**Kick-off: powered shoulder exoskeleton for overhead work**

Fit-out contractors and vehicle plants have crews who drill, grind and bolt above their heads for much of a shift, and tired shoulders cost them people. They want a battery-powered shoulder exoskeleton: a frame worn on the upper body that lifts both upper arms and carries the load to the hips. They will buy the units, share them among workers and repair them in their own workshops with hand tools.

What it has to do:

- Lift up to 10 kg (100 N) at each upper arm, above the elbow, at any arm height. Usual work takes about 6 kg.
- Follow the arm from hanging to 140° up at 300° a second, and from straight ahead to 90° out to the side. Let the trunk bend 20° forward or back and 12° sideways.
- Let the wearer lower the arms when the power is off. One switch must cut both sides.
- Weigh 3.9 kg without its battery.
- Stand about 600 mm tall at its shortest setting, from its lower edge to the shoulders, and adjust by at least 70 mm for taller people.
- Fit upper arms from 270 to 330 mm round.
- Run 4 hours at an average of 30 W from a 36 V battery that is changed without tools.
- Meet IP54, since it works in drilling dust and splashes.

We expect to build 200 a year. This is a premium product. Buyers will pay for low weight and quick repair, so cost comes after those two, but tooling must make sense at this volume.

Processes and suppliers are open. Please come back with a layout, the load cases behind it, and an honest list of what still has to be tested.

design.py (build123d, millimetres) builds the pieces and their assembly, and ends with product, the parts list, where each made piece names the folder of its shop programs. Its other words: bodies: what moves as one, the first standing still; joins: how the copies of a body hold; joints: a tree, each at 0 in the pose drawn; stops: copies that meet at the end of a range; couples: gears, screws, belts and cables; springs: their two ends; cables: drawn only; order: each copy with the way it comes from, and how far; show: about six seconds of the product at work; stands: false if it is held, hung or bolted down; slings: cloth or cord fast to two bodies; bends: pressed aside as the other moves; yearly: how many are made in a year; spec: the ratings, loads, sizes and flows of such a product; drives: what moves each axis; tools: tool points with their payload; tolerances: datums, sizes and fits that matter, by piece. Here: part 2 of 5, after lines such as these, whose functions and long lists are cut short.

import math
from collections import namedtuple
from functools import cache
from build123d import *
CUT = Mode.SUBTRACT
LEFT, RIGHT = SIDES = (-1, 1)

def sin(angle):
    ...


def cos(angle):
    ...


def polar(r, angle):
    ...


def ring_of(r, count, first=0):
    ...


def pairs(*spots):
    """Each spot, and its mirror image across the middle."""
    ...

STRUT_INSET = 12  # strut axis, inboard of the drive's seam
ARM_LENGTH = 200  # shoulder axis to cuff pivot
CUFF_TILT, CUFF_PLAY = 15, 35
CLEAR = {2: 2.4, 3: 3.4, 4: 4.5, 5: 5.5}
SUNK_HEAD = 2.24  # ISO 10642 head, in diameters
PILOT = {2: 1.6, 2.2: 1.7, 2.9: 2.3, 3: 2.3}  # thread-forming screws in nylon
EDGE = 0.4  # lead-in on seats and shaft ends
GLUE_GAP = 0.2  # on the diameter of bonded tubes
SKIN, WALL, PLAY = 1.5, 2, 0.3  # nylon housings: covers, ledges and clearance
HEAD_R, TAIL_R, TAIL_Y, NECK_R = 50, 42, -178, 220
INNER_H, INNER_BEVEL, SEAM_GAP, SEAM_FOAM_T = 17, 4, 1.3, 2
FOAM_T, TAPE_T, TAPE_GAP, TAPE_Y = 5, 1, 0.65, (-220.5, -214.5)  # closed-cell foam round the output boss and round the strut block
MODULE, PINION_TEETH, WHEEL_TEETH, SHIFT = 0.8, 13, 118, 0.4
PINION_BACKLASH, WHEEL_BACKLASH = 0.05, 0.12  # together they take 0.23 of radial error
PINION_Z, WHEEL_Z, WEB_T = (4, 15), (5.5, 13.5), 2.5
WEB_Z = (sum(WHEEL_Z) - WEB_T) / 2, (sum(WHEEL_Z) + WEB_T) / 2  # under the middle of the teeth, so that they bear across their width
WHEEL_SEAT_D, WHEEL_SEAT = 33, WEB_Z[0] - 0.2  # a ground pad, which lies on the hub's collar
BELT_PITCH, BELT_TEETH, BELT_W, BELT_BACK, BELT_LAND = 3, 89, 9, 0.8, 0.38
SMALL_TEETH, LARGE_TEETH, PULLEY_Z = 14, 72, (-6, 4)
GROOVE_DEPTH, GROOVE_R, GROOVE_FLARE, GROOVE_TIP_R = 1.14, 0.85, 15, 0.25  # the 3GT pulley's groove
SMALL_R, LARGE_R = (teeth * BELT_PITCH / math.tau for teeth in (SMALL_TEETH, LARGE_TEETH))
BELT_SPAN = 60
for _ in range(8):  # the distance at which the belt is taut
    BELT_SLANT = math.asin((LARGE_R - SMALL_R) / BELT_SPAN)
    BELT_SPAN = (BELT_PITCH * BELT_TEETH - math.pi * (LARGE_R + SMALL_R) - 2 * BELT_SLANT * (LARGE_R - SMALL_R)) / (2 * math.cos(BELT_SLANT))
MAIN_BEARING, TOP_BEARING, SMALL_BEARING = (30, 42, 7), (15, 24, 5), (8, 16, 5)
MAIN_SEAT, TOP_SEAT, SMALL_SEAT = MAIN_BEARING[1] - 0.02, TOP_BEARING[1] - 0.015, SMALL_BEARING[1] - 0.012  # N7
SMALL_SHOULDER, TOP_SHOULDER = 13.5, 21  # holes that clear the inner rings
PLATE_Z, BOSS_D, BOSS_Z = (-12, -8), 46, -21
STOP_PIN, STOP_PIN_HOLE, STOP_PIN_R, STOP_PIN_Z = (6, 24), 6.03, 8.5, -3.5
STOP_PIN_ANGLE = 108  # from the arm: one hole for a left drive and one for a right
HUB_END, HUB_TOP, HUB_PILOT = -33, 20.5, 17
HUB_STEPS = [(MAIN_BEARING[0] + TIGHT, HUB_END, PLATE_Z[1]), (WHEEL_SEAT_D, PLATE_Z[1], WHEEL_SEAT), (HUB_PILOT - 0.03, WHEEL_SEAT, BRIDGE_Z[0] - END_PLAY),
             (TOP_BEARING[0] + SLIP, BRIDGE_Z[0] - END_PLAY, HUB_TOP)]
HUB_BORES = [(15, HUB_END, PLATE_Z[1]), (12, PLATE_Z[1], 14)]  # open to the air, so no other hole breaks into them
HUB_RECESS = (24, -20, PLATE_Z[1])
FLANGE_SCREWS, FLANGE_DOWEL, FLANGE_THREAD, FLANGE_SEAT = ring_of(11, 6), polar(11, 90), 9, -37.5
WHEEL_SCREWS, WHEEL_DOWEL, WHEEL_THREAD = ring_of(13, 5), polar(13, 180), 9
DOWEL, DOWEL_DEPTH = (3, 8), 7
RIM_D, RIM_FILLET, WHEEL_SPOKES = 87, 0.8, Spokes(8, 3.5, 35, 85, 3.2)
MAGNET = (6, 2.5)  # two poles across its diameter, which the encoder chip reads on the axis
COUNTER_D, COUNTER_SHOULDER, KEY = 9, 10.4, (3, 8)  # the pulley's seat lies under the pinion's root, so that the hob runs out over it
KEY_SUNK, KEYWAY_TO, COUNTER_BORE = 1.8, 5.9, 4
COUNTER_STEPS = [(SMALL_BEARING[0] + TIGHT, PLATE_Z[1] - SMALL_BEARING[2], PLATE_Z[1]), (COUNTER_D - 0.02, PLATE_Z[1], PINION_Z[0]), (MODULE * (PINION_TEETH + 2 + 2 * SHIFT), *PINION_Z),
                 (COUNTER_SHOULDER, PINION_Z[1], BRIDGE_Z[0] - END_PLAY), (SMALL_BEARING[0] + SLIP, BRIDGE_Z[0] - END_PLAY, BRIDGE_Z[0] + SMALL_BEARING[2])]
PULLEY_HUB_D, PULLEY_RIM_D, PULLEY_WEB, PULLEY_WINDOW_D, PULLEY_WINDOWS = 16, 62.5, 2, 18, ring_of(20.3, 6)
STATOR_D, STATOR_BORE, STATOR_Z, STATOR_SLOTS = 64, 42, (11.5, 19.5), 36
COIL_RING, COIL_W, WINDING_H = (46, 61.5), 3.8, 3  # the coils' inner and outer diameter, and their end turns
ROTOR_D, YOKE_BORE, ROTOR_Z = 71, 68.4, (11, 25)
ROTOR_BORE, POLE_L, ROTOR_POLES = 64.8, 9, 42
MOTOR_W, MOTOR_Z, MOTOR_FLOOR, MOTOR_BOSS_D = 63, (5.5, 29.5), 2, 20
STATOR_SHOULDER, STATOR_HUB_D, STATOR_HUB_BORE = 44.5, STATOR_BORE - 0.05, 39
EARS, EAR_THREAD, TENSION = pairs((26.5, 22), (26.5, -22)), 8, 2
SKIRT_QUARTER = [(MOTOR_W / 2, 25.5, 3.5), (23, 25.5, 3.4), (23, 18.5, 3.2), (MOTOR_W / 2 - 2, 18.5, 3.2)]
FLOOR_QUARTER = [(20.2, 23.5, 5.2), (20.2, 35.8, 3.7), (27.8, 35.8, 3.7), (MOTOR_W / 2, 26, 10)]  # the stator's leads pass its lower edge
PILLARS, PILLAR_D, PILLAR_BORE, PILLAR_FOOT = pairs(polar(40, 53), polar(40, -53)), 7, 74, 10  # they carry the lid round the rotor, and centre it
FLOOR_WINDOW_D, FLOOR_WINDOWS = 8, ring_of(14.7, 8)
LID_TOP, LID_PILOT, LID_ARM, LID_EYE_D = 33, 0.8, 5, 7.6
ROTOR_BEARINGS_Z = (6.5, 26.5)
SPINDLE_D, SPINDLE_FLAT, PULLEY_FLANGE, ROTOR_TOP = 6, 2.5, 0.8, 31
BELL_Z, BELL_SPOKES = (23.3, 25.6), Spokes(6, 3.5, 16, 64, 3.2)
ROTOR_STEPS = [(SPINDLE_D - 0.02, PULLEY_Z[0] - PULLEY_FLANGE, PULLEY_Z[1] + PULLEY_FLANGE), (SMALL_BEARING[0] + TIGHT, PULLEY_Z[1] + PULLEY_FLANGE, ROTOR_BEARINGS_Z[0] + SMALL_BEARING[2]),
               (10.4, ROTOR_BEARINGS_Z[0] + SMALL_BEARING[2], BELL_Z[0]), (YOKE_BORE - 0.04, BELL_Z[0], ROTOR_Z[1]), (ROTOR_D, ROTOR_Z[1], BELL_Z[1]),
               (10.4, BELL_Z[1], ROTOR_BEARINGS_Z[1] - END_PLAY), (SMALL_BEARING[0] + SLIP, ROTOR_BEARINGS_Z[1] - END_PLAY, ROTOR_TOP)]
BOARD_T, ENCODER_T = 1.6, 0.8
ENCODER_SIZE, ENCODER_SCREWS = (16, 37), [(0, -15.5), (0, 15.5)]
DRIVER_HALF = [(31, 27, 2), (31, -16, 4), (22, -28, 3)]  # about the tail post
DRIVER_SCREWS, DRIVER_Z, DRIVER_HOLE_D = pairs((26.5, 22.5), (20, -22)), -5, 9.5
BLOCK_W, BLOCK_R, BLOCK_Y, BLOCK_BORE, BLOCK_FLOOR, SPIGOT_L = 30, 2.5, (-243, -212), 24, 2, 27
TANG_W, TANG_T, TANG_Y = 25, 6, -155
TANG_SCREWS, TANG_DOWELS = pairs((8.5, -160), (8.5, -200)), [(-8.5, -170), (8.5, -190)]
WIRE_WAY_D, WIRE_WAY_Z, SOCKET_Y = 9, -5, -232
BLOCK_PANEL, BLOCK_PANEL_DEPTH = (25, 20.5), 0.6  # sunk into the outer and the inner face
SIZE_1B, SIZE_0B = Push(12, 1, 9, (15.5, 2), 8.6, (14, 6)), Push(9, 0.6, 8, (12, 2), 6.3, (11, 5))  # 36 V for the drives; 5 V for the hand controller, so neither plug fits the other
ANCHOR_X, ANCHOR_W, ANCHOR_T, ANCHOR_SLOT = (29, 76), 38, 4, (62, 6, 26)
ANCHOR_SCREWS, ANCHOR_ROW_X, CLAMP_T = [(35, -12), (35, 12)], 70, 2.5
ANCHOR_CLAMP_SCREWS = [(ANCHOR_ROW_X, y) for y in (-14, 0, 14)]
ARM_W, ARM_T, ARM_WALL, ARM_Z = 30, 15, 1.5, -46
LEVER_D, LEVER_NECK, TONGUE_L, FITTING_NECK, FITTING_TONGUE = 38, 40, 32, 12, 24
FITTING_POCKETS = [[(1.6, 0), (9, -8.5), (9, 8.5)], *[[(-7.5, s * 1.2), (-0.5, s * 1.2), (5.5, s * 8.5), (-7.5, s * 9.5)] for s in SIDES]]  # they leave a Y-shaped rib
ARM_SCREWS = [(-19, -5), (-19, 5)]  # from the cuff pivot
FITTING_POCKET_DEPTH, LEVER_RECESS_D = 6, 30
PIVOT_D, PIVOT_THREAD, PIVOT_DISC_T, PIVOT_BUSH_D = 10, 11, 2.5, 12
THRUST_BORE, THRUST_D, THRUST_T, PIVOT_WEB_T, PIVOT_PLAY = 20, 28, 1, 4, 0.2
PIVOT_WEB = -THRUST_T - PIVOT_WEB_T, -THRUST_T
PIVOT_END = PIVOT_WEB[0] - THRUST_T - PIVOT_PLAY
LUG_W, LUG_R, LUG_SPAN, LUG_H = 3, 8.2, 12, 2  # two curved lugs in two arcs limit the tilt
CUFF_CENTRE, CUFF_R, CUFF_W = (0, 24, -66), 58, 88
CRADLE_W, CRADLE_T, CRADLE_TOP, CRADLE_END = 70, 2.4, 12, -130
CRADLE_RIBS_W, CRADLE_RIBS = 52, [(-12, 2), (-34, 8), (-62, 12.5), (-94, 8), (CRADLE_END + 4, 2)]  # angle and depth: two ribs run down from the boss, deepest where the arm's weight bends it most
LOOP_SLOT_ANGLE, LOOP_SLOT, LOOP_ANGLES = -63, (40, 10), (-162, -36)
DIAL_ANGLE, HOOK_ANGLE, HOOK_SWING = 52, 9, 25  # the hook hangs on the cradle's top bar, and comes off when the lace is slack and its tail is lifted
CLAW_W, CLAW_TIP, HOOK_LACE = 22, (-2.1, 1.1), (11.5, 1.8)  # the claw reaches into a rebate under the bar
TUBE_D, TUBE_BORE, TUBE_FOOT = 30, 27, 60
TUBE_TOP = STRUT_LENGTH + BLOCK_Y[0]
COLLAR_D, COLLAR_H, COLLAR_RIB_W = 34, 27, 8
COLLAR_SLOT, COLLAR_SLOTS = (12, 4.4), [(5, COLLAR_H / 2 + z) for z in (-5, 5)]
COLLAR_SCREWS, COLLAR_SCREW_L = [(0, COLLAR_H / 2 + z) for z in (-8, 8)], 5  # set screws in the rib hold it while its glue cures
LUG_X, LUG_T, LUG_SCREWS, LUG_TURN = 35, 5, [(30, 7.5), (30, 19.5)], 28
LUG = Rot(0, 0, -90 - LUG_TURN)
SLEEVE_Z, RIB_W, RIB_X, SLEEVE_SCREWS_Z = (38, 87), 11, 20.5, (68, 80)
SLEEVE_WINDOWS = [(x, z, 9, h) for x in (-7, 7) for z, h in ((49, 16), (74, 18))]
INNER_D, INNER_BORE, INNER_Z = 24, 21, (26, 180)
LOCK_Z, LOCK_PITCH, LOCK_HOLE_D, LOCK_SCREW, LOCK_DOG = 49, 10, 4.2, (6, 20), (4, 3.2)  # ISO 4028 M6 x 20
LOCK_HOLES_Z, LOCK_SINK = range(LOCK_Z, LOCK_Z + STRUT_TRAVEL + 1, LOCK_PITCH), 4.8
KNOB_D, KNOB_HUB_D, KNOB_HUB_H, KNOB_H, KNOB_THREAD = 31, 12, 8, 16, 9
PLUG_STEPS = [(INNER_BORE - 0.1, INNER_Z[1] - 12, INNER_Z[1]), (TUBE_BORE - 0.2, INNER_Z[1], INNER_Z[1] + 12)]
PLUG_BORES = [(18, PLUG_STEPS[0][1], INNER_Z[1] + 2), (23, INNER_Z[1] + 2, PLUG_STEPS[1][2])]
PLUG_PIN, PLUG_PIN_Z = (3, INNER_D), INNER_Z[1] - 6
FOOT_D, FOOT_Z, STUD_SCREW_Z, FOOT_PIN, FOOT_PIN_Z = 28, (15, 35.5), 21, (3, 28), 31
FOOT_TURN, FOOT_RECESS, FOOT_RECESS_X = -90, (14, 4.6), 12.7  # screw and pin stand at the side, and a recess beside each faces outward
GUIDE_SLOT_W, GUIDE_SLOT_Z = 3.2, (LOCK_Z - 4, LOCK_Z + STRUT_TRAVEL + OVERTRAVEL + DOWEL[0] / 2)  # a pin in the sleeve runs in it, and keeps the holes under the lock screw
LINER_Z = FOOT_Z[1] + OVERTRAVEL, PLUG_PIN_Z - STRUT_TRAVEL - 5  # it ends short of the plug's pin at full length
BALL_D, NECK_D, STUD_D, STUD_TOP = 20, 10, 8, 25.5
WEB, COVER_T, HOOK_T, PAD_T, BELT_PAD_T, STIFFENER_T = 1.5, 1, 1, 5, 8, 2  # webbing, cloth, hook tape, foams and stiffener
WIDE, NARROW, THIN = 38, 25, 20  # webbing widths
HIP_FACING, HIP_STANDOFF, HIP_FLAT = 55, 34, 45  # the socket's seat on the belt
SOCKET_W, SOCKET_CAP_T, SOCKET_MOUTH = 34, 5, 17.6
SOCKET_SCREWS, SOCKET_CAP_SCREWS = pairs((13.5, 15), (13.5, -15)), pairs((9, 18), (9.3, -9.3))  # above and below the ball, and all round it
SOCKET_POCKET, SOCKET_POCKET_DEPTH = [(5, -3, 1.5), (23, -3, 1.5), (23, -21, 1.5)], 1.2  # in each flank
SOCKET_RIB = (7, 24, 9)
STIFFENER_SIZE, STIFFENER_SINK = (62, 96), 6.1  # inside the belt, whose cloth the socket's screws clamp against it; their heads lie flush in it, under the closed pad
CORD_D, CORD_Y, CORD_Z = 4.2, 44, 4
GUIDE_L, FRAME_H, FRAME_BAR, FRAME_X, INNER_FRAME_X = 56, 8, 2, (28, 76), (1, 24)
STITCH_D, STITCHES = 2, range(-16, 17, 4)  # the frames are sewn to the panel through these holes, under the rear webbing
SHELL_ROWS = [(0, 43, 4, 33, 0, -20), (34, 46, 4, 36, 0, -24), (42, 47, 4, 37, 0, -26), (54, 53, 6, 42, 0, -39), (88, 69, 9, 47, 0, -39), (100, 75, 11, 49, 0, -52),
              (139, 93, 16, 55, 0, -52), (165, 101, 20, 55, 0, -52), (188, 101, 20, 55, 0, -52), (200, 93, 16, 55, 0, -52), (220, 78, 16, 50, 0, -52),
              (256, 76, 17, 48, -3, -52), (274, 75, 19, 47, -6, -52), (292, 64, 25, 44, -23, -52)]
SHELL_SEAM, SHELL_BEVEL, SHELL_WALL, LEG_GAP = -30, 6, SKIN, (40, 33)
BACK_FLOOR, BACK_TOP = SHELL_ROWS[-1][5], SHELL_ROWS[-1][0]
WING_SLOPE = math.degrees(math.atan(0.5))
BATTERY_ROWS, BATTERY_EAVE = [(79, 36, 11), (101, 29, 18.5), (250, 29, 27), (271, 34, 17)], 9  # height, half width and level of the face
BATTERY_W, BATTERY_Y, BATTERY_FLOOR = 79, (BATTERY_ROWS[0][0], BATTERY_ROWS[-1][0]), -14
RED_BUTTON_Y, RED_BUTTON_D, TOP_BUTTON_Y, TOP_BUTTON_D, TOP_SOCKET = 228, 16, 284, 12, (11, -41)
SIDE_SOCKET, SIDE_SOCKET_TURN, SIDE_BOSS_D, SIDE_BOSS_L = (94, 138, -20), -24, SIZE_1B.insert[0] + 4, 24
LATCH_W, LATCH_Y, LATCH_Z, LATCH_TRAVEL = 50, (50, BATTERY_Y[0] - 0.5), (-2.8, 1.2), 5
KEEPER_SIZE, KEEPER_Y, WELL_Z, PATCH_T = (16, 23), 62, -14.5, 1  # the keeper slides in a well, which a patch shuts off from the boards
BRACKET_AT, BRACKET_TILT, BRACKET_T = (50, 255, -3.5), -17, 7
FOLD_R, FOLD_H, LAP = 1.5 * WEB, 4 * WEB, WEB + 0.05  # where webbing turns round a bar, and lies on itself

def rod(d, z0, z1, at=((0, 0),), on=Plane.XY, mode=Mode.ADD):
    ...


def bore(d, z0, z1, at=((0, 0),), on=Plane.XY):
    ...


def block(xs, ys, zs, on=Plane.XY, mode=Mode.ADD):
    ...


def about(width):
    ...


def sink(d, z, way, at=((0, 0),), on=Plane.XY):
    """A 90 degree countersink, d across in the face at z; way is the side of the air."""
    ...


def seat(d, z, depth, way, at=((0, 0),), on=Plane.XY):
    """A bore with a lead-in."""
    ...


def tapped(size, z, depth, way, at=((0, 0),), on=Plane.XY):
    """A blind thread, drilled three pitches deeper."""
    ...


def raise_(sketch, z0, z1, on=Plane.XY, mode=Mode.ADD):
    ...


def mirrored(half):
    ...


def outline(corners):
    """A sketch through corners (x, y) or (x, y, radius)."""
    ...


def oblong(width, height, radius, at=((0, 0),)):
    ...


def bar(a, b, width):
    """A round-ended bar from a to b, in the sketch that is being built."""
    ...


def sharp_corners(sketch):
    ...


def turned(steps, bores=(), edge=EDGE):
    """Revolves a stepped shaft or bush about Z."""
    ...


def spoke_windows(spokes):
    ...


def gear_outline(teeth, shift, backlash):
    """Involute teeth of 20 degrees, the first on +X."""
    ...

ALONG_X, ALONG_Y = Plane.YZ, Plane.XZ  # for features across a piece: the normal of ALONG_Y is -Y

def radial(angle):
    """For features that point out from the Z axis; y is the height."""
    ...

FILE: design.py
# ======== Shoulder drive: gearing
def make_output_hub():
    with BuildPart() as hub:
        turned(HUB_STEPS)
        for step in (*HUB_BORES, HUB_RECESS):
            bore(*step)
        bore(MAGNET[0] + 0.1, HUB_TOP - MAGNET[1], HUB_TOP)
        tapped(4, HUB_END, FLANGE_THREAD, -1, FLANGE_SCREWS)
        bore(DOWEL[0], HUB_END, HUB_END + DOWEL_DEPTH, [FLANGE_DOWEL])
        tapped(4, WHEEL_SEAT, WHEEL_THREAD, 1, WHEEL_SCREWS)
        bore(DOWEL[0], WHEEL_SEAT - DOWEL_DEPTH, WHEEL_SEAT, [WHEEL_DOWEL])
        for side in SIDES:
            bore(STOP_PIN_HOLE, STOP_PIN_R, HUB_STEPS[1][0], [(0, STOP_PIN_Z)], radial(side * STOP_PIN_ANGLE))
    return hub.part


def make_output_wheel():
    low, top = WHEEL_Z
    with BuildPart() as wheel:
        raise_(gear_outline(WHEEL_TEETH, -SHIFT, WHEEL_BACKLASH), low, top)
        bore(RIM_D, low, WEB_Z[0])
        bore(RIM_D, WEB_Z[1], top)
        fillet(wheel.edges().filter_by(GeomType.CIRCLE).filter_by_position(Axis.Z, low + 1, top - 1), RIM_FILLET)
        rod(WHEEL_SEAT_D, WHEEL_SEAT, WEB_Z[0])
        seat(HUB_PILOT, WHEEL_SEAT, top - WHEEL_SEAT, -1)
        raise_(spoke_windows(WHEEL_SPOKES), low, top, mode=CUT)
        bore(CLEAR[4], low, top, WHEEL_SCREWS)
        bore(DOWEL[0] + 0.2, low, top, [WHEEL_DOWEL])
    return wheel.part


def key_outline():
    return oblong(KEY[0], KEY[1], KEY[0] / 2, [(0, sum(PULLEY_Z) / 2)])


def make_countershaft():
    with BuildPart() as shaft:
        turned(COUNTER_STEPS, edge=0.3)
        with BuildPart(mode=CUT):  # the gaps between the pinion's teeth, which run on through the shoulder
            rod(COUNTER_STEPS[2][0] + 2, PINION_Z[0], COUNTER_STEPS[3][2])
            raise_(gear_outline(PINION_TEETH, SHIFT, PINION_BACKLASH), PINION_Z[0], COUNTER_STEPS[3][2], mode=CUT)
        raise_(key_outline(), COUNTER_D / 2 - KEY_SUNK, COUNTER_D, radial(0), CUT)  # DIN 6885
        bore(COUNTER_BORE, PINION_Z[0], COUNTER_STEPS[-1][2])
    return shaft.part


def groove_centres(pitch_r, teeth):
    return ring_of(pitch_r - BELT_LAND - GROOVE_DEPTH + GROOVE_R, teeth)


def pulley_outline(pitch_r, teeth):
    """3GT grooves, the first on +X: a round root, flanks that flare, and rounded tips."""
    rim_r, centre = pitch_r - BELT_LAND, Vector(groove_centres(pitch_r, teeth)[0])
    along, out = Vector(polar(1, GROOVE_FLARE)), Vector(polar(1, GROOVE_FLARE + 90))
    foot = centre + out * (GROOVE_R + GROOVE_TIP_R)
    flank = math.sqrt(foot.dot(along) ** 2 - foot.length**2 + (rim_r - GROOVE_TIP_R) ** 2) - foot.dot(along)
    upper = [centre + out * GROOVE_R, centre + out * GROOVE_R + along * flank, (foot + along * flank).normalized() * rim_r]
    lower = [Vector(point.X, -point.Y) for point in upper]
    with BuildLine() as tooth:
        RadiusArc(lower[2], lower[1], -GROOVE_TIP_R)
        Line(lower[1], lower[0])
        ThreePointArc(lower[0], (rim_r - GROOVE_DEPTH, 0), upper[0])
        Line(upper[0], upper[1])
        RadiusArc(upper[1], upper[2], -GROOVE_TIP_R)
        RadiusArc(upper[2], lower[2].rotate(Axis.Z, 360 / teeth), -rim_r)
    return Face(Wire([edge.rotate(Axis.Z, k * 360 / teeth) for k in range(teeth) for edge in tooth.edges()]))


def make_large_pulley():
    low, top = PULLEY_Z
    with BuildPart() as pulley:
        raise_(pulley_outline(LARGE_R, LARGE_TEETH), low, top)
        bore(PULLEY_RIM_D, low + PULLEY_WEB, top)
        rod(PULLEY_HUB_D, low, top)
        rod(COUNTER_SHOULDER, PLATE_Z[1], low)  # stands on the bearing's inner ring
        bore(PULLEY_WINDOW_D, low, top, PULLEY_WINDOWS)
        seat(COUNTER_D, top, top - PLATE_Z[1], 1)
        block((0, KEYWAY_TO), about(KEY[0]), (PLATE_Z[1], top), mode=CUT)
    return pulley.part


def make_small_pulley():
    low, top = PULLEY_Z
    with BuildPart() as pulley:
        raise_(pulley_outline(SMALL_R, SMALL_TEETH), low, top)
        rod(17, low - PULLEY_FLANGE, low)
        rod(17, top, top + PULLEY_FLANGE)
        bore(SPINDLE_D, low - 1, top + 1)
        block((SPINDLE_FLAT + 0.02, SPINDLE_D / 2 + 0.5), about(4), (low - PULLEY_FLANGE, top))
    return pulley.part


def belt_loop(rise):
    """The belt's loop, so far outside its pitch line; the large pulley is at the origin."""
    slant = math.degrees(BELT_SLANT)
    (x1, y1), (x2, y2) = polar(LARGE_R + rise, -slant), polar(SMALL_R + rise, -slant)
    with BuildSketch() as loop:
        with BuildLine():
            ThreePointArc((-x1, y1), (0, LARGE_R + rise), (x1, y1))
            Line((x1, y1), (x2, y2 - BELT_SPAN))
            ThreePointArc((x2, y2 - BELT_SPAN), (0, -BELT_SPAN - SMALL_R - rise), (-x2, y2 - BELT_SPAN))
            Line((-x2, y2 - BELT_SPAN), (-x1, y1))
        make_face()
    return loop.sketch


def make_timing_belt():
    low = sum(PULLEY_Z) / 2 - BELT_W / 2
    with BuildPart() as belt:
        raise_(belt_loop(BELT_BACK), low, low + BELT_W)
        raise_(belt_loop(-BELT_LAND), low, low + BELT_W, mode=CUT)
    return belt.part


# ======== Shoulder drive: motor
def with_lower(quarter):
    return quarter + [(x, -y, r) for x, y, r in reversed(quarter)]


def make_motor_housing():
    low, top = MOTOR_Z
    floor, bearing_top = low + MOTOR_FLOOR, ROTOR_BEARINGS_Z[0] + SMALL_BEARING[2]
    with BuildPart() as housing:
        # two skirts lead the heat into the plate, and the belt runs between them
        raise_(outline(with_lower(SKIRT_QUARTER)), PLATE_Z[1], low)
        mirror(about=Plane.YZ)
        raise_(outline(mirrored(with_lower(FLOOR_QUARTER))), low, PILLAR_FOOT)
        bore(STATOR_D, floor, PILLAR_FOOT)
        block(about(2 * MOTOR_W), about(2 * SKIRT_QUARTER[-1][1]), (floor, PILLAR_FOOT), mode=CUT)
        rod(PILLAR_D, PILLAR_FOOT, top, PILLARS)
        seat(PILLAR_BORE, top, top - PILLAR_FOOT, 1)
        rod(STATOR_SHOULDER, floor, STATOR_Z[0])
        rod(STATOR_HUB_D, *STATOR_Z)
        chamfer(housing.edges(Select.LAST).group_by(Axis.Z)[-1], EDGE)
        bore(STATOR_HUB_BORE, floor, top)
        rod(MOTOR_BOSS_D, floor, bearing_top)
        seat(SMALL_SEAT, bearing_top, SMALL_BEARING[2], 1)
        bore(SMALL_SHOULDER, low, top)
        bore(FLOOR_WINDOW_D, low, floor, FLOOR_WINDOWS)
        tapped(3, top, EAR_THREAD, 1, PILLARS)
        tapped(3, PLATE_Z[1], EAR_THREAD, -1, EARS)
    return housing.part


def make_motor_lid():
    low, boss = MOTOR_Z[1], ROTOR_BEARINGS_Z[1] + 0.3
    with BuildSketch() as spider:
        Circle(MOTOR_BOSS_D / 2 + 1.5)
        bar(*ENCODER_SCREWS, LID_ARM + 1)
        for pillar in PILLARS:
            bar((0, 0), pillar, LID_ARM)
        with Locations(*PILLARS):
            Circle(LID_EYE_D / 2)
        offset(amount=2.2)  # out and in again, which rounds the inside corners
        offset(amount=-2.2)
    with BuildPart() as lid:
        raise_(spider.sketch, low - LID_PILOT, low)
        rod(PILLAR_BORE - 0.03, low - LID_PILOT, low, mode=Mode.INTERSECT)
        raise_(spider.sketch, low, LID_TOP)
        rod(MOTOR_BOSS_D + 1, boss, low)
        seat(SMALL_SEAT, boss, ROTOR_BEARINGS_Z[1] + SMALL_BEARING[2] - boss, -1)
        bore(SMALL_SHOULDER, boss, LID_TOP)
        bore(CLEAR[3], low, LID_TOP, PILLARS)
        sink(3 * SUNK_HEAD, LID_TOP, 1, PILLARS)
        bore(2, low - LID_PILOT, LID_TOP, ENCODER_SCREWS)
    return lid.part


def make_rotor_shaft():
    with BuildPart() as shaft:  # its spoked bell carries the magnet ring
        turned(ROTOR_STEPS, edge=0.25)
        bore(MAGNET[0] + 0.1, ROTOR_TOP - MAGNET[1], ROTOR_TOP)
        raise_(spoke_windows(BELL_SPOKES), *BELL_Z, mode=CUT)
        block((SPINDLE_FLAT, SPINDLE_D), about(SPINDLE_D), (ROTOR_STEPS[0][1], PULLEY_Z[1]), mode=CUT)
    return shaft.part


def make_stator():
    (low, top), (inside, outside) = STATOR_Z, COIL_RING
    with BuildPart() as coil:
        raise_(oblong(COIL_W, top - low + 2 * WINDING_H, 1.5, [(0, (low + top) / 2)]), inside / 2, outside / 2, radial(0))
    with BuildPart() as stator:
        rod(STATOR_D, low, top)
        bore(STATOR_BORE, low, top)
        with Locations((0, 0, (low + top) / 2)):
            with PolarLocations(STATOR_D / 2, STATOR_SLOTS, 180 / STATOR_SLOTS):
                Box(STATOR_D - outside, 1.6, top - low, mode=CUT)  # between the teeth
        with PolarLocations(0, STATOR_SLOTS):
            add(coil.part)
    return stator.part


def make_rotor():
    low, top = ROTOR_Z
    with BuildPart() as rotor:
        rod(YOKE_BORE, low, low + POLE_L)
        bore(ROTOR_BORE, low, top)
        with Locations((0, 0, low + POLE_L / 2)):
            with PolarLocations(YOKE_BORE / 2, ROTOR_POLES):
                Box(2 * (YOKE_BORE - ROTOR_BORE), 0.6, POLE_L, mode=CUT)  # between the magnets
        add(make_bush(YOKE_BORE, ROTOR_D, low, top))
    return rotor.part


def make_encoder_board():
    with BuildPart() as board:
        raise_(oblong(*ENCODER_SIZE, 4), 0, ENCODER_T)
        bore(2.2, 0, ENCODER_T, ENCODER_SCREWS)
    return board.part


def make_driver_board():
    with BuildPart() as board:
        raise_(outline(mirrored(DRIVER_HALF)), 0, BOARD_T)
        bore(3.2, 0, BOARD_T, DRIVER_SCREWS)
        bore(DRIVER_HOLE_D, 0, BOARD_T)
    return board.part


# ======== Strap anchor
def anchor_slot(z0, z1):
    x, width, length = ANCHOR_SLOT
    raise_(oblong(width, length, 2.2, [(x, 0)]), z0, z1, mode=CUT)


def make_strap_anchor():
    near, far = ANCHOR_X
    low, top = -INNER_H - ANCHOR_T, -INNER_H
    with BuildPart() as anchor:
        raise_(oblong(far - near, ANCHOR_W, 4, [((near + far) / 2, 0)]), low, top)
        anchor_slot(low, top)
        raise_(oblong(12, 26, 3, [(48, 0)]), low, top, mode=CUT)
        bore(CLEAR[4], low, top, ANCHOR_SCREWS)
        bore(3, low, top, ANCHOR_CLAMP_SCREWS)
    return anchor.part


def make_anchor_clamp():
    with BuildPart() as clamp:
        raise_(oblong(2 * (ANCHOR_X[1] - ANCHOR_ROW_X), ANCHOR_W, 4, [(ANCHOR_ROW_X, 0)]), 0, CLAMP_T)
        bore(CLEAR[3], 0, CLAMP_T, ANCHOR_CLAMP_SCREWS)
    return clamp.part


# ======== Arm
def plugged_eye(d, neck, length, z):
    """An eye with a tongue along X that is bonded into the arm tube; neck is the tube's end, z its inboard face."""
    gap = ARM_WALL + GLUE_GAP / 2
    with BuildSketch(Plane.XY.offset(z)) as sketch:
        Circle(d / 2)
        with Locations(((neck + length) / 2, 0)):
            Rectangle(abs(neck + length), ARM_W - 2 * gap)
        fillet([v for v in sharp_corners(sketch.sketch_local) if abs(v.X) < d / 2], 8)
    with BuildPart() as eye:
        extrude(sketch.sketch, amount=ARM_T)
        for levels in ((z, z + gap), (z + ARM_T - gap, z + ARM_T)):
            block((neck, neck + length), about(ARM_W), levels, mode=CUT)
    return eye.part


def make_arm_lever():
    top = ARM_Z + ARM_T
    with BuildPart() as lever:
        add(plugged_eye(LEVER_D, LEVER_NECK, TONGUE_L, ARM_Z))
        raise_(oblong(19, 19, 4.5, [(28.5, 0)]), ARM_Z, top, mode=CUT)
        raise_(oblong(TONGUE_L - 4, 20, 4.5, [(LEVER_NECK + TONGUE_L / 2, 0)]), ARM_Z, top, mode=CUT)
        seat(MAIN_BEARING[0] + 0.05, top, top - HUB_END, 1)
        bore(12, ARM_Z, top)
        bore(CLEAR[4], ARM_Z, top, FLANGE_SCREWS)
        bore(LEVER_RECESS_D, ARM_Z, FLANGE_SEAT)
        bore(DOWEL[0] + 0.1, ARM_Z, top, [FLANGE_DOWEL])
    return lever.part


def make_arm_tube():
    start = LEVER_NECK - ARM_LENGTH
    with BuildPart() as tube:
        raise_(oblong(ARM_W, ARM_T, 2.5, [(0, ARM_T / 2)]), start, -FITTING_NECK, ALONG_X)
        raise_(oblong(ARM_W - 2 * ARM_WALL, ARM_T - 2 * ARM_WALL, 0.3, [(0, ARM_T / 2)]), start, -FITTING_NECK, ALONG_X, CUT)
        bore(CLEAR[3], ARM_T / 2, ARM_T, ARM_SCREWS)
        sink(3 * SUNK_HEAD, ARM_T, 1, ARM_SCREWS)
    return tube.part


def pivot_arcs(reach, width):
    with BuildSketch() as arcs:
        for middle in (90, 270):
            SlotArc(Edge.make_circle(LUG_R, start_angle=middle - reach, end_angle=middle + reach), width)
    return arcs.sketch


def make_end_fitting():
    with BuildPart() as fitting:
        add(plugged_eye(ARM_W, -FITTING_NECK, -FITTING_TONGUE, 0))
        raise_(outline([(-8, -10, 2.2), (10, -10, 9.5), (10, 10, 9.5), (-8, 10, 2.2)]), ARM_T - 1.2, ARM_T, mode=CUT)
        for pocket in FITTING_POCKETS:
            raise_(outline([(x, y, 2.1) for x, y in pocket]), ARM_T - FITTING_POCKET_DEPTH, ARM_T, mode=CUT)
        raise_(oblong(11, 22, 4.3, [(-28.7, 0)]), 0, ARM_T, mode=CUT)
        bore(3, 0, ARM_T, ARM_SCREWS)
        sink(3 * SUNK_HEAD, ARM_T, 1, ARM_SCREWS)
        rod(PIVOT_D - 0.02, PIVOT_END, 0)
        chamfer(fitting.faces().sort_by(Axis.Z)[0].edges(), EDGE)
        tapped(5, PIVOT_END, PIVOT_THREAD, -1)
        raise_(pivot_arcs(LUG_SPAN + CUFF_PLAY - 1, LUG_W + 0.4), 0, LUG_H + 0.5, mode=CUT)
    return fitting.part


def make_pivot_disc():
    return make_bush(CLEAR[5], THRUST_D, 0, PIVOT_DISC_T)


# ======== Cuff
CUFF_AXIS = Plane(CUFF_CENTRE, x_dir=(0, 0, 1), z_dir=(-1, 0, 0))  # angles run from outboard over the top


def on_cuff(angle, radius=CUFF_R):
    return Pos(*CUFF_CENTRE) * Rot(-angle, 0, 0) * Pos(0, 0, radius)


def cuff_sector(start, end, thickness):
    """From the cuff's axis to so far outside its band."""
    with BuildSketch() as sector:
        with BuildLine():
            arc = CenterArc((0, 0), CUFF_R + thickness, start, end - start)
            Polyline(arc @ 1, (0, 0), arc @ 0)
        make_face()
    return sector.sketch


def make_cuff_cradle():
    brim = CUFF_CENTRE[1] + CUFF_R * sin(CRADLE_TOP)
    back = [polar(CUFF_R + depth, angle) for angle, depth in CRADLE_RIBS]
    with BuildPart() as ribs:
        with BuildSketch(CUFF_AXIS):
            with BuildLine():
                Spline(*back)
                Polyline(back[-1], (0, 0), back[0])
            make_face()
        extrude(amount=CRADLE_RIBS_W / 2, both=True)
        raise_(oblong(LOOP_SLOT[0], 2 * CUFF_R, 3, [(0, LOOP_SLOT[1] / 2 - CUFF_R)]), *about(2 * CUFF_R), Plane(on_cuff(LOOP_SLOT_ANGLE)), CUT)
    with BuildPart() as cradle:
        raise_(cuff_sector(CRADLE_END, CRADLE_TOP, CRADLE_T), *about(CRADLE_W), CUFF_AXIS)
        raise_(oblong(CRADLE_W, 160, 17, [(0, brim - 80)]), -200, 0, mode=Mode.INTERSECT)
        add(ribs.part)
        raise_(outline(mirrored([(17, 17, 2), (21, 19, 2), (15, 30, 3)])), -30, 0, mode=CUT)
        raise_(oblong(*LOOP_SLOT, 3), -10, 10, Plane(on_cuff(LOOP_SLOT_ANGLE)), CUT)
        raise_(oblong(34, 44, 9, [(0, -5)]), -34, -0.4)
        fillet(cradle.faces().sort_by(Axis.Z)[-1].outer_wire().edges(), 1.2)
        bore(2 * CUFF_R, *about(CRADLE_W), on=CUFF_AXIS)
        raise_(cuff_sector(LOOP_SLOT_ANGLE, LOOP_ANGLES[1] + 2, LAP), *about(WIDE + 1), CUFF_AXIS, CUT)  # for the loop's sewn end
        block(about(CLAW_W + 1), (-4, CLAW_TIP[0] + 2 * PLAY), (-1, CLAW_TIP[1] + 0.1), Plane(on_cuff(HOOK_ANGLE)), CUT)
        raise_(oblong(24, 7.5, 3, [(0, -20.3)]), -40, -3, mode=CUT)
        bore(THRUST_D + 2 * PLAY, PIVOT_WEB[1], 0)
        bore(THRUST_D + 2 * PLAY, -30, PIVOT_WEB[0])
        raise_(pivot_arcs(LUG_SPAN, LUG_W), PIVOT_WEB[1], LUG_H)
        bore(PIVOT_BUSH_D + 0.1, *PIVOT_WEB)
    return cradle.part


def make_lace_hook():
    with BuildPart() as hook:
        raise_(outline([(-3.6, 3.6), (3.4, 2.5), (3.6, 0.2), (15, -1.4), (15, 4.5, 2.5), (1, 8.5, 1.5), (0, 6.5, 1), (-3.6, 6)]), *about(28), ALONG_X)
        raise_(outline([(-3.6, 6), (-6, 5.7, 1.5), (-6, 0.1, 1), (CLAW_TIP[0], 0.1), CLAW_TIP, (-3.6, CLAW_TIP[1])]), *about(CLAW_W), ALONG_X)
        bore(2, *about(28), [HOOK_LACE], ALONG_X)
    return hook.part


def make_lace_dial():
    with BuildPart() as dial:
        rod(31, 0, 2)
        rod(22, 2, 4)
        turned([(28, 4, 11)], edge=1.5)
        bore(5, 4, 11, ring_of(15.5, 8))
    return dial.part


# ======== Strut
STRUT_AXIS = Plane((0, 0, -STRUT_INSET), x_dir=(1, 0, 0), z_dir=(0, 1, 0))  # in the drive; its z is the drive's Y


def tang_outline():
    return outline(mirrored([(BLOCK_W / 2, BLOCK_Y[1]), (TANG_W / 2, BLOCK_Y[1] + 6, 8), (TANG_W / 2, TANG_Y, 4)]))


def tang_window():
    return oblong(9, 30, 4.5, [(0, TAIL_Y - 2)])


def block_panel():
    with BuildSketch() as panel:
        with Locations((0, SOCKET_Y)):
            RectangleRounded(*BLOCK_PANEL, 2)
            Circle(SIZE_1B.ring[0] / 2, mode=CUT)
    return panel.sketch


def make_strut_block():
    low, top = BLOCK_Y
    face, tang = BLOCK_W / 2 - STRUT_INSET, (PLATE_Z[0] - TANG_T, PLATE_Z[0])
    with BuildPart() as head:
        raise_(oblong(BLOCK_W, BLOCK_W, BLOCK_R), low, top, STRUT_AXIS)
        rod(TUBE_BORE - GLUE_GAP, low - SPIGOT_L, low, on=STRUT_AXIS)
        chamfer(head.faces().sort_by(Axis.Y)[0].edges(), EDGE)
        raise_(tang_outline(), *tang)
        bore(BLOCK_BORE, low - SPIGOT_L, top - BLOCK_FLOOR, on=STRUT_AXIS)
        bore(WIRE_WAY_D, top - BLOCK_FLOOR, top, [(0, -STRUT_INSET - WIRE_WAY_Z)], STRUT_AXIS)
        raise_(block_panel(), face - BLOCK_PANEL_DEPTH, face, mode=CUT)
        raise_(block_panel(), face - BLOCK_W, face - BLOCK_W + BLOCK_PANEL_DEPTH, mode=CUT)
        bore(SIZE_1B.thread, -STRUT_INSET, face, [(0, SOCKET_Y)])
        raise_(tang_window(), *tang, mode=CUT)
        bore(4, *tang, TANG_SCREWS)
        bore(DOWEL[0], *tang, TANG_DOWELS)
    return head.part


def make_block_tape():
    with BuildPart() as tape:
        raise_(oblong(BLOCK_W + 2 * TAPE_T, BLOCK_W + 2 * TAPE_T, BLOCK_R + TAPE_T), *TAPE_Y, STRUT_AXIS)
        raise_(oblong(BLOCK_W, BLOCK_W, BLOCK_R), *TAPE_Y, STRUT_AXIS, CUT)
    return tape.part


def make_block_guard():
    size, span = BLOCK_W + GLUE_GAP, (BLOCK_Y[0] + 0.2, TAPE_Y[0] - 0.5)
    with BuildPart() as guard:  # keeps skin off the hot block
        raise_(oblong(size + 2 * SKIN, size + 2 * SKIN, BLOCK_R + SKIN), *span, STRUT_AXIS)
        raise_(oblong(size, size, BLOCK_R), *span, STRUT_AXIS, CUT)
        bore(SIZE_1B.ring[0] + 1, 0, BLOCK_W, [(0, SOCKET_Y)])
    return guard.part


def make_strut_bung():
    return make_bush(0, BLOCK_BORE + 1, 0, FOAM_T)  # shuts the wire way off from the strut's holes


def make_strut_tube():
    with BuildPart() as tube:
        rod(TUBE_D, TUBE_FOOT, TUBE_TOP)
        bore(TUBE_BORE, TUBE_FOOT, TUBE_TOP)
        bore(3.1, 0, TUBE_D, [(0, z) for z in SLEEVE_SCREWS_Z], radial(0))
    return tube.part


def ring_with_lug(reach, width):
    with BuildSketch() as sketch:
        Circle(COLLAR_D / 2)
        Rectangle(reach, width, align=(Align.MIN, Align.CENTER))
        corners = sharp_corners(sketch.sketch_local)
        fillet([v for v in corners if v.X < reach - 0.1], 5.2)
    return sketch.sketch

def collar_slots():
    return oblong(*COLLAR_SLOT, COLLAR_SLOT[1] / 2, COLLAR_SLOTS)


def make_strut_collar():
    """As it sits on the right strut; on the left one it is turned over."""
    with BuildPart() as collar:
        raise_(ring_with_lug(RIB_X, COLLAR_RIB_W), 0, COLLAR_H)
        raise_(ring_with_lug(LUG_X, LUG_T), 0, COLLAR_H, Plane(LUG))
        for z, way in ((0, -1), (COLLAR_H, 1)):
            seat(TUBE_D + GLUE_GAP, z, COLLAR_H, way)
        raise_(collar_slots(), *about(COLLAR_D), ALONG_Y, CUT)
        bore(3, 0, RIB_X, COLLAR_SCREWS, radial(0))
        bore(3, *about(LUG_T), LUG_SCREWS, Plane(LUG * ALONG_Y.location))
    return collar.part


def make_collar_clamp():
    with BuildPart() as clamp:
        raise_(oblong(10, COLLAR_H - 4, 2, [(LUG_SCREWS[0][0], COLLAR_H / 2)]), 0, CLAMP_T)
        bore(CLEAR[3], 0, CLAMP_T, LUG_SCREWS)
    return clamp.part


def make_sleeve():
    low, top = SLEEVE_Z
    screws = [(0, z) for z in SLEEVE_SCREWS_Z]
    with BuildPart() as sleeve:
        raise_(ring_with_lug(RIB_X, RIB_W), low, top)
        seat(TUBE_D + GLUE_GAP, top, top - TUBE_FOOT, 1)
        bore(TUBE_BORE, low, top)
        for x, z, width, height in SLEEVE_WINDOWS:
            raise_(oblong(width, height, 2.2, [(x, z)]), *about(COLLAR_D), ALONG_Y, CUT)
        bore(LOCK_SCREW[0], 0, RIB_X, [(0, LOCK_Z)], radial(0))
        bore(3, 0, RIB_X, screws, radial(0))
        sink(3 * SUNK_HEAD, RIB_X, 1, screws, radial(0))
        bore(DOWEL[0], 0, COLLAR_D, [(0, LOCK_Z)], radial(180))
    return sleeve.part


LINER_STEPS, LINER_BORES = [(TUBE_BORE - 0.1, *LINER_Z)], [(INNER_D + 0.15, *LINER_Z)]


def make_liner():
    with BuildPart() as liner:
        turned(LINER_STEPS, LINER_BORES, 0.3)
        bore(LOCK_SCREW[0] + 0.5, 0, TUBE_D, [(0, LOCK_Z)], radial(0))
        bore(3.1, 0, TUBE_D, [(0, z) for z in SLEEVE_SCREWS_Z], radial(0))
        bore(DOWEL[0] + 0.3, 0, TUBE_D, [(0, LOCK_Z)], radial(180))
    return liner.part


def guide_slot():
    return oblong(GUIDE_SLOT_W, GUIDE_SLOT_Z[1] - GUIDE_SLOT_Z[0], GUIDE_SLOT_W, [(0, sum(GUIDE_SLOT_Z) / 2)])


def make_inner_tube():
    with BuildPart() as tube:
        rod(INNER_D, *INNER_Z)
        bore(INNER_BORE, *INNER_Z)
        bore(LOCK_HOLE_D, 0, INNER_D, [(0, z) for z in LOCK_HOLES_Z], radial(0))
        sink(LOCK_SINK, INNER_D / 2, 1, [(0, z) for z in LOCK_HOLES_Z], radial(0))
        raise_(guide_slot(), 0, INNER_D, radial(180), CUT)
        bore(FOOT_PIN[0] + 0.1, -INNER_D, INNER_D, [(0, FOOT_PIN_Z)], radial(FOOT_TURN))
        bore(PLUG_PIN[0], -INNER_D, INNER_D, [(0, PLUG_PIN_Z)], radial(0))
    return tube.part


def make_tube_plug():
    with BuildPart() as plug:  # guides the inner tube's top in the carbon tube
        turned(PLUG_STEPS, PLUG_BORES)
        bore(PLUG_PIN[0], -INNER_D, INNER_D, [(0, PLUG_PIN_Z)], radial(0))
    return plug.part


def make_knob():
    with BuildPart() as knob:
        with BuildSketch(Plane.XY.offset(KNOB_HUB_H)) as star:
            Circle(KNOB_D / 2)
            with Locations(*ring_of(18, 4)):
                Circle(10, mode=CUT)
            fillet(sharp_corners(star.sketch_local), 2)
        extrude(amount=KNOB_H - KNOB_HUB_H)
        rod(KNOB_HUB_D, 0, KNOB_HUB_H)
        bore(10, KNOB_H - 0.6, KNOB_H)
        tapped(LOCK_SCREW[0], 0, KNOB_THREAD, -1)
    return knob.part


FOOT_STEPS, FOOT_BORES = [(FOOT_D - 5, FOOT_Z[0], FOOT_Z[0] + 1.5), (FOOT_D, FOOT_Z[0] + 1.5, FOOT_Z[1])], [(STUD_D, FOOT_Z[0], INNER_Z[0]), (INNER_D + 0.1, INNER_Z[0], FOOT_Z[1])]


def foot_recesses():
    return oblong(*FOOT_RECESS, FOOT_RECESS[1], [(0, STUD_SCREW_Z), (0, FOOT_PIN_Z)])


def make_foot_collar():
    with BuildPart() as collar:
        turned(FOOT_STEPS, FOOT_BORES)
        bore(CLEAR[3], 0, FOOT_D, [(0, STUD_SCREW_Z)], radial(FOOT_TURN))
        sink(3 * SUNK_HEAD, FOOT_D / 2, 1, [(0, STUD_SCREW_Z)], radial(FOOT_TURN))
        bore(FOOT_PIN[0], -FOOT_D, FOOT_D, [(0, FOOT_PIN_Z)], radial(FOOT_TURN))
        raise_(foot_recesses(), FOOT_RECESS_X, FOOT_D, radial(0), CUT)
    return collar.part


BALL_NECK_Z = math.sqrt(BALL_D**2 - NECK_D**2) / 2
STUD_STEPS = [(NECK_D, BALL_NECK_Z, FOOT_Z[0]), (STUD_D - 0.04, FOOT_Z[0], STUD_TOP)]


def make_ball_stud():
    with BuildPart() as stud:
        Sphere(BALL_D / 2)
        rod(NECK_D, 0, BALL_NECK_Z + 1)
        turned(STUD_STEPS, edge=0.3)
        bore(3, -STUD_D, STUD_D, [(0, STUD_SCREW_Z)], radial(FOOT_TURN))
    return stud.part


# ======== Hip socket: origin at the ball, +Y toward the belt
def socket_outline(back):
    return outline([(-SOCKET_W / 2, back), (-SOCKET_W / 2, -SOCKET_W / 2, SOCKET_W / 2 - 0.5), (SOCKET_W / 2, -SOCKET_W / 2, SOCKET_W / 2 - 0.5), (SOCKET_W / 2, back)])


SOCKET_BACK = Plane((0, HIP_STANDOFF, 0), x_dir=(1, 0, 0), z_dir=(0, -1, 0))


def make_hip_socket():
    with BuildPart() as socket:
        raise_(socket_outline(HIP_STANDOFF), -30, 0)
        raise_(outline([(-20, 0), (-20, -12), (18, -26, 10), (HIP_STANDOFF, -26), (HIP_STANDOFF, 0)]), *about(SOCKET_W), ALONG_X, Mode.INTERSECT)
        raise_(oblong(SOCKET_W + 8, 50, 5, [(0, -3)]), 0, 3.5, SOCKET_BACK)
        raise_(oblong(*SOCKET_RIB[:2], 3, pairs((SOCKET_SCREWS[1][0], 8))), 0, SOCKET_RIB[2], SOCKET_BACK)
        raise_(oblong(SOCKET_W - 5, 37, 13, [(0, 4.5)]), -30, -12.5, mode=CUT)
        raise_(oblong(9, 16, 2, [(0, 21)]), -30, -2.5, mode=CUT)
        for side in SIDES:
            raise_(outline(SOCKET_POCKET), side * (SOCKET_W / 2 - SOCKET_POCKET_DEPTH), side * SOCKET_W, ALONG_X, CUT)
        Sphere(BALL_D / 2 + 0.2, mode=CUT)
        bore(PILOT[3], -9, 0, SOCKET_CAP_SCREWS)
        bore(PILOT[3], 0, SOCKET_RIB[2], SOCKET_SCREWS, SOCKET_BACK)
    return socket.part


def make_socket_cap():
    with BuildPart() as cap:
        raise_(socket_outline(HIP_STANDOFF - SOCKET_RIB[2] - 0.5), 0, SOCKET_CAP_T)
        chamfer(cap.faces().sort_by(Axis.Z)[-1].edges(), 0.5)
        Sphere(BALL_D / 2 + 0.2, mode=CUT)
        bore(SOCKET_MOUTH, 0, SOCKET_CAP_T)
        bore(CLEAR[3], 0, SOCKET_CAP_T, SOCKET_CAP_SCREWS)
        sink(6, SOCKET_CAP_T, 1, SOCKET_CAP_SCREWS)
    return cap.part


# ======== Belt fittings: Y up, Z outward from the belt
def make_belt_stiffener():
    with BuildPart() as sheet:
        raise_(oblong(*STIFFENER_SIZE, 12), 0, STIFFENER_T)
        raise_(oblong(38, 16, 5, [(0, 34), (0, -34)]), 0, STIFFENER_T, mode=CUT)
        raise_(oblong(38, 17, 5), 0, STIFFENER_T, mode=CUT)
        bore(CLEAR[3], 0, STIFFENER_T, SOCKET_SCREWS)
        sink(STIFFENER_SINK, 0, -1, SOCKET_SCREWS)
    return sheet.part


def cord_way(xs, y, z=CORD_Z):
    bore(CORD_D + 0.8, *xs, [(y, z)], ALONG_X)


def make_cord_guide():
    with BuildPart() as guide:
        raise_(outline(mirrored([(GUIDE_L / 2, 4), (GUIDE_L / 2, -7), (GUIDE_L / 2 - 4, -14, 3)])), 0, 3)
        raise_(oblong(8, FRAME_H, 3.5, [(0, CORD_Z)]), *about(GUIDE_L), ALONG_X)
        cord_way(about(GUIDE_L), 0)
        bore(3.6, CORD_Z, FRAME_H, [(7 * k, 0) for k in range(-3, 4)])
        raise_(oblong(18, 3.5, 1.5, pairs((12, -9))), 1.5, 3, mode=CUT)
    return guide.part


def make_outer_frame():
    near, far = FRAME_X
    ring = WEB + 2.3  # the webbing passes under the ring and over the middle bar
    half = [(near, 47, 2), (near + 18, 47, 3), (far, 22, 6)]
    hole = [(near + 9, 24, 2), (near + 14, 26, 2), (near + 12, 35, 3), (near + 22, 35, 4), (far - 10, 20, 4)]
    with BuildPart() as frame:
        raise_(outline(half + [(x, -y, r) for x, y, r in reversed(half)]), 0, FRAME_H - 1)
        raise_(outline(hole + [(x, -y, r) for x, y, r in reversed(hole)]), 0, FRAME_H, mode=CUT)
        chamfer(frame.faces().sort_by(Axis.Z)[-1].edges(), 0.8)
        block((near - 1, far + 1), about(WIDE + 2), (0, ring), mode=CUT)
        block((near + 23, near + 28), about(62), (0, 1.8))
        bore(STITCH_D, 0, 1.8, [(near + 25.5, y) for y in STITCHES])
        for side in SIDES:
            raise_(oblong(8.5, FRAME_H, 3.5, [(side * CORD_Y, CORD_Z)]), near, near + 18, ALONG_X)
            cord_way((near - 1, far), side * CORD_Y)
    return frame.part


def make_inner_frame():
    near, far = INNER_FRAME_X
    half = [(near, 46), (far, 46), (far, 36, 3), (far - 8, 27, 8)]
    with BuildPart() as frame:
        raise_(outline(half + [(x, -y, *r) for x, y, *r in reversed(half)]), 0, 1.8)
        bore(STITCH_D, 0, 1.8, [(near + 11.5, y) for y in STITCHES])
        for side in SIDES:
            raise_(oblong(12, FRAME_H, 3.5, [(side * (CORD_Y - 1.8), CORD_Z)]), near, far, ALONG_X)
            cord_way((near + 3, far), side * CORD_Y)
        bore(CORD_D + 0.6, -CORD_Y, CORD_Y, [(near + 6, CORD_Z + 0.3)], ALONG_Y)
    return frame.part


def make_pull_tab():
    with BuildPart() as tab:
        raise_(outline([(-4.5, -20, 2), (5, -20, 4), (10, 0, 30), (5, 20, 4), (-4.5, 20, 2)]), *about(FRAME_H))
        chamfer(tab.faces().filter_by(Axis.Z).edges(), 1.2)
        bore(CORD_D + 0.6, *about(40), on=ALONG_Y)
        bore(3, 0, FRAME_H, [(0, 7 * k) for k in range(-2, 3)])
    return tab.part


# ======== Back controller
def facing(origin, normal, x_dir=(1, 0, 0)):
    return Plane(origin, x_dir=x_dir, z_dir=normal)


def level_at(y, low, high, column):
    """A size between two rows."""
    return low[column] + (high[column] - low[column]) * (y - low[0]) / (high[0] - low[0])


def slope_between(y, low, high, column):
    return facing((0, y, level_at(y, low, high, column)), (0, low[column] - high[column], high[0] - low[0]))


BRACKET = {s: Pos(s * BRACKET_AT[0], *BRACKET_AT[1:]) * Rot(BRACKET_TILT, 0, 0) * Rot(0, 0, 90 - 90 * s) for s in SIDES}
WING = {s: Plane(Pos(s * SHELL_ROWS[7][3], 0, 0) * Rot(0, s * WING_SLOPE, 0)) for s in SIDES}
FLANK = {s: facing((s * SIDE_SOCKET[0], *SIDE_SOCKET[1:]), (s * cos(SIDE_SOCKET_TURN), sin(SIDE_SOCKET_TURN), 0), (0, 0, s)) for s in SIDES}
CROWN = facing((TOP_SOCKET[0], BACK_TOP, TOP_SOCKET[1]), (0, 1, 0))
BROW = slope_between(TOP_BUTTON_Y, *SHELL_ROWS[-2:], 4)
BATTERY_FACE = slope_between(RED_BUTTON_Y, *BATTERY_ROWS[1:3], 2)
BATTERY_BROW = slope_between((BATTERY_ROWS[2][0] + BATTERY_Y[1]) / 2, *BATTERY_ROWS[2:], 2)


def across(y, corners):
    """A section (x, z) at height y."""
    return outline(corners).moved(Plane.XZ.offset(-y).location)


@cache
def shield(inset=0):
    """The faceted body of shell and base, or the room inside it."""
    rows = [(inset, *SHELL_ROWS[0][1:]), *SHELL_ROWS[1:-1], (BACK_TOP - inset, *SHELL_ROWS[-1][1:])]
    sections = []
    for y, half, shoulder, deck, top, bottom in rows:
        half, shoulder, top, bottom = half - 1.1 * inset, shoulder + 1.1 * inset, top - 1.1 * inset, bottom + inset
        sections.append(across(y, mirrored([(half - SHELL_BEVEL, bottom, 2), (half, bottom + 4, 2), (half, -shoulder - 7 + inset, 2), (half - SHELL_BEVEL, -shoulder, 4), (deck - inset / 3, top, 4)])))
    with BuildPart() as body:
        loft(sections, ruled=True)
    return body.part


@cache
def shield_wall():
    return shield() - shield(SHELL_WALL)


def groove(points, on, mode=CUT):
    """A styling line, 1 wide and 0.5 deep."""
    with BuildSketch() as lines:
        for a, b in zip(points, points[1:]):
            bar(a, b, 1)
    raise_(lines.sketch, -0.5, 1, on, mode)


def latch_outline(room=0, travel=0):
    low, top = LATCH_Y[0] - room - travel, LATCH_Y[1] + room
    half = LATCH_W / 2 + room
    return outline(mirrored([(half, top), (half, low + 15, 3), (half - 4, low + 1, 3), (12 - room, low, 2), (7 - room, low + 5, 2)]))


def latch_well(room):
    width, length = KEEPER_SIZE
    return oblong(width + 2 * room, length + LATCH_TRAVEL + 2 * room, 3 + room, [(0, KEEPER_Y - LATCH_TRAVEL / 2)])
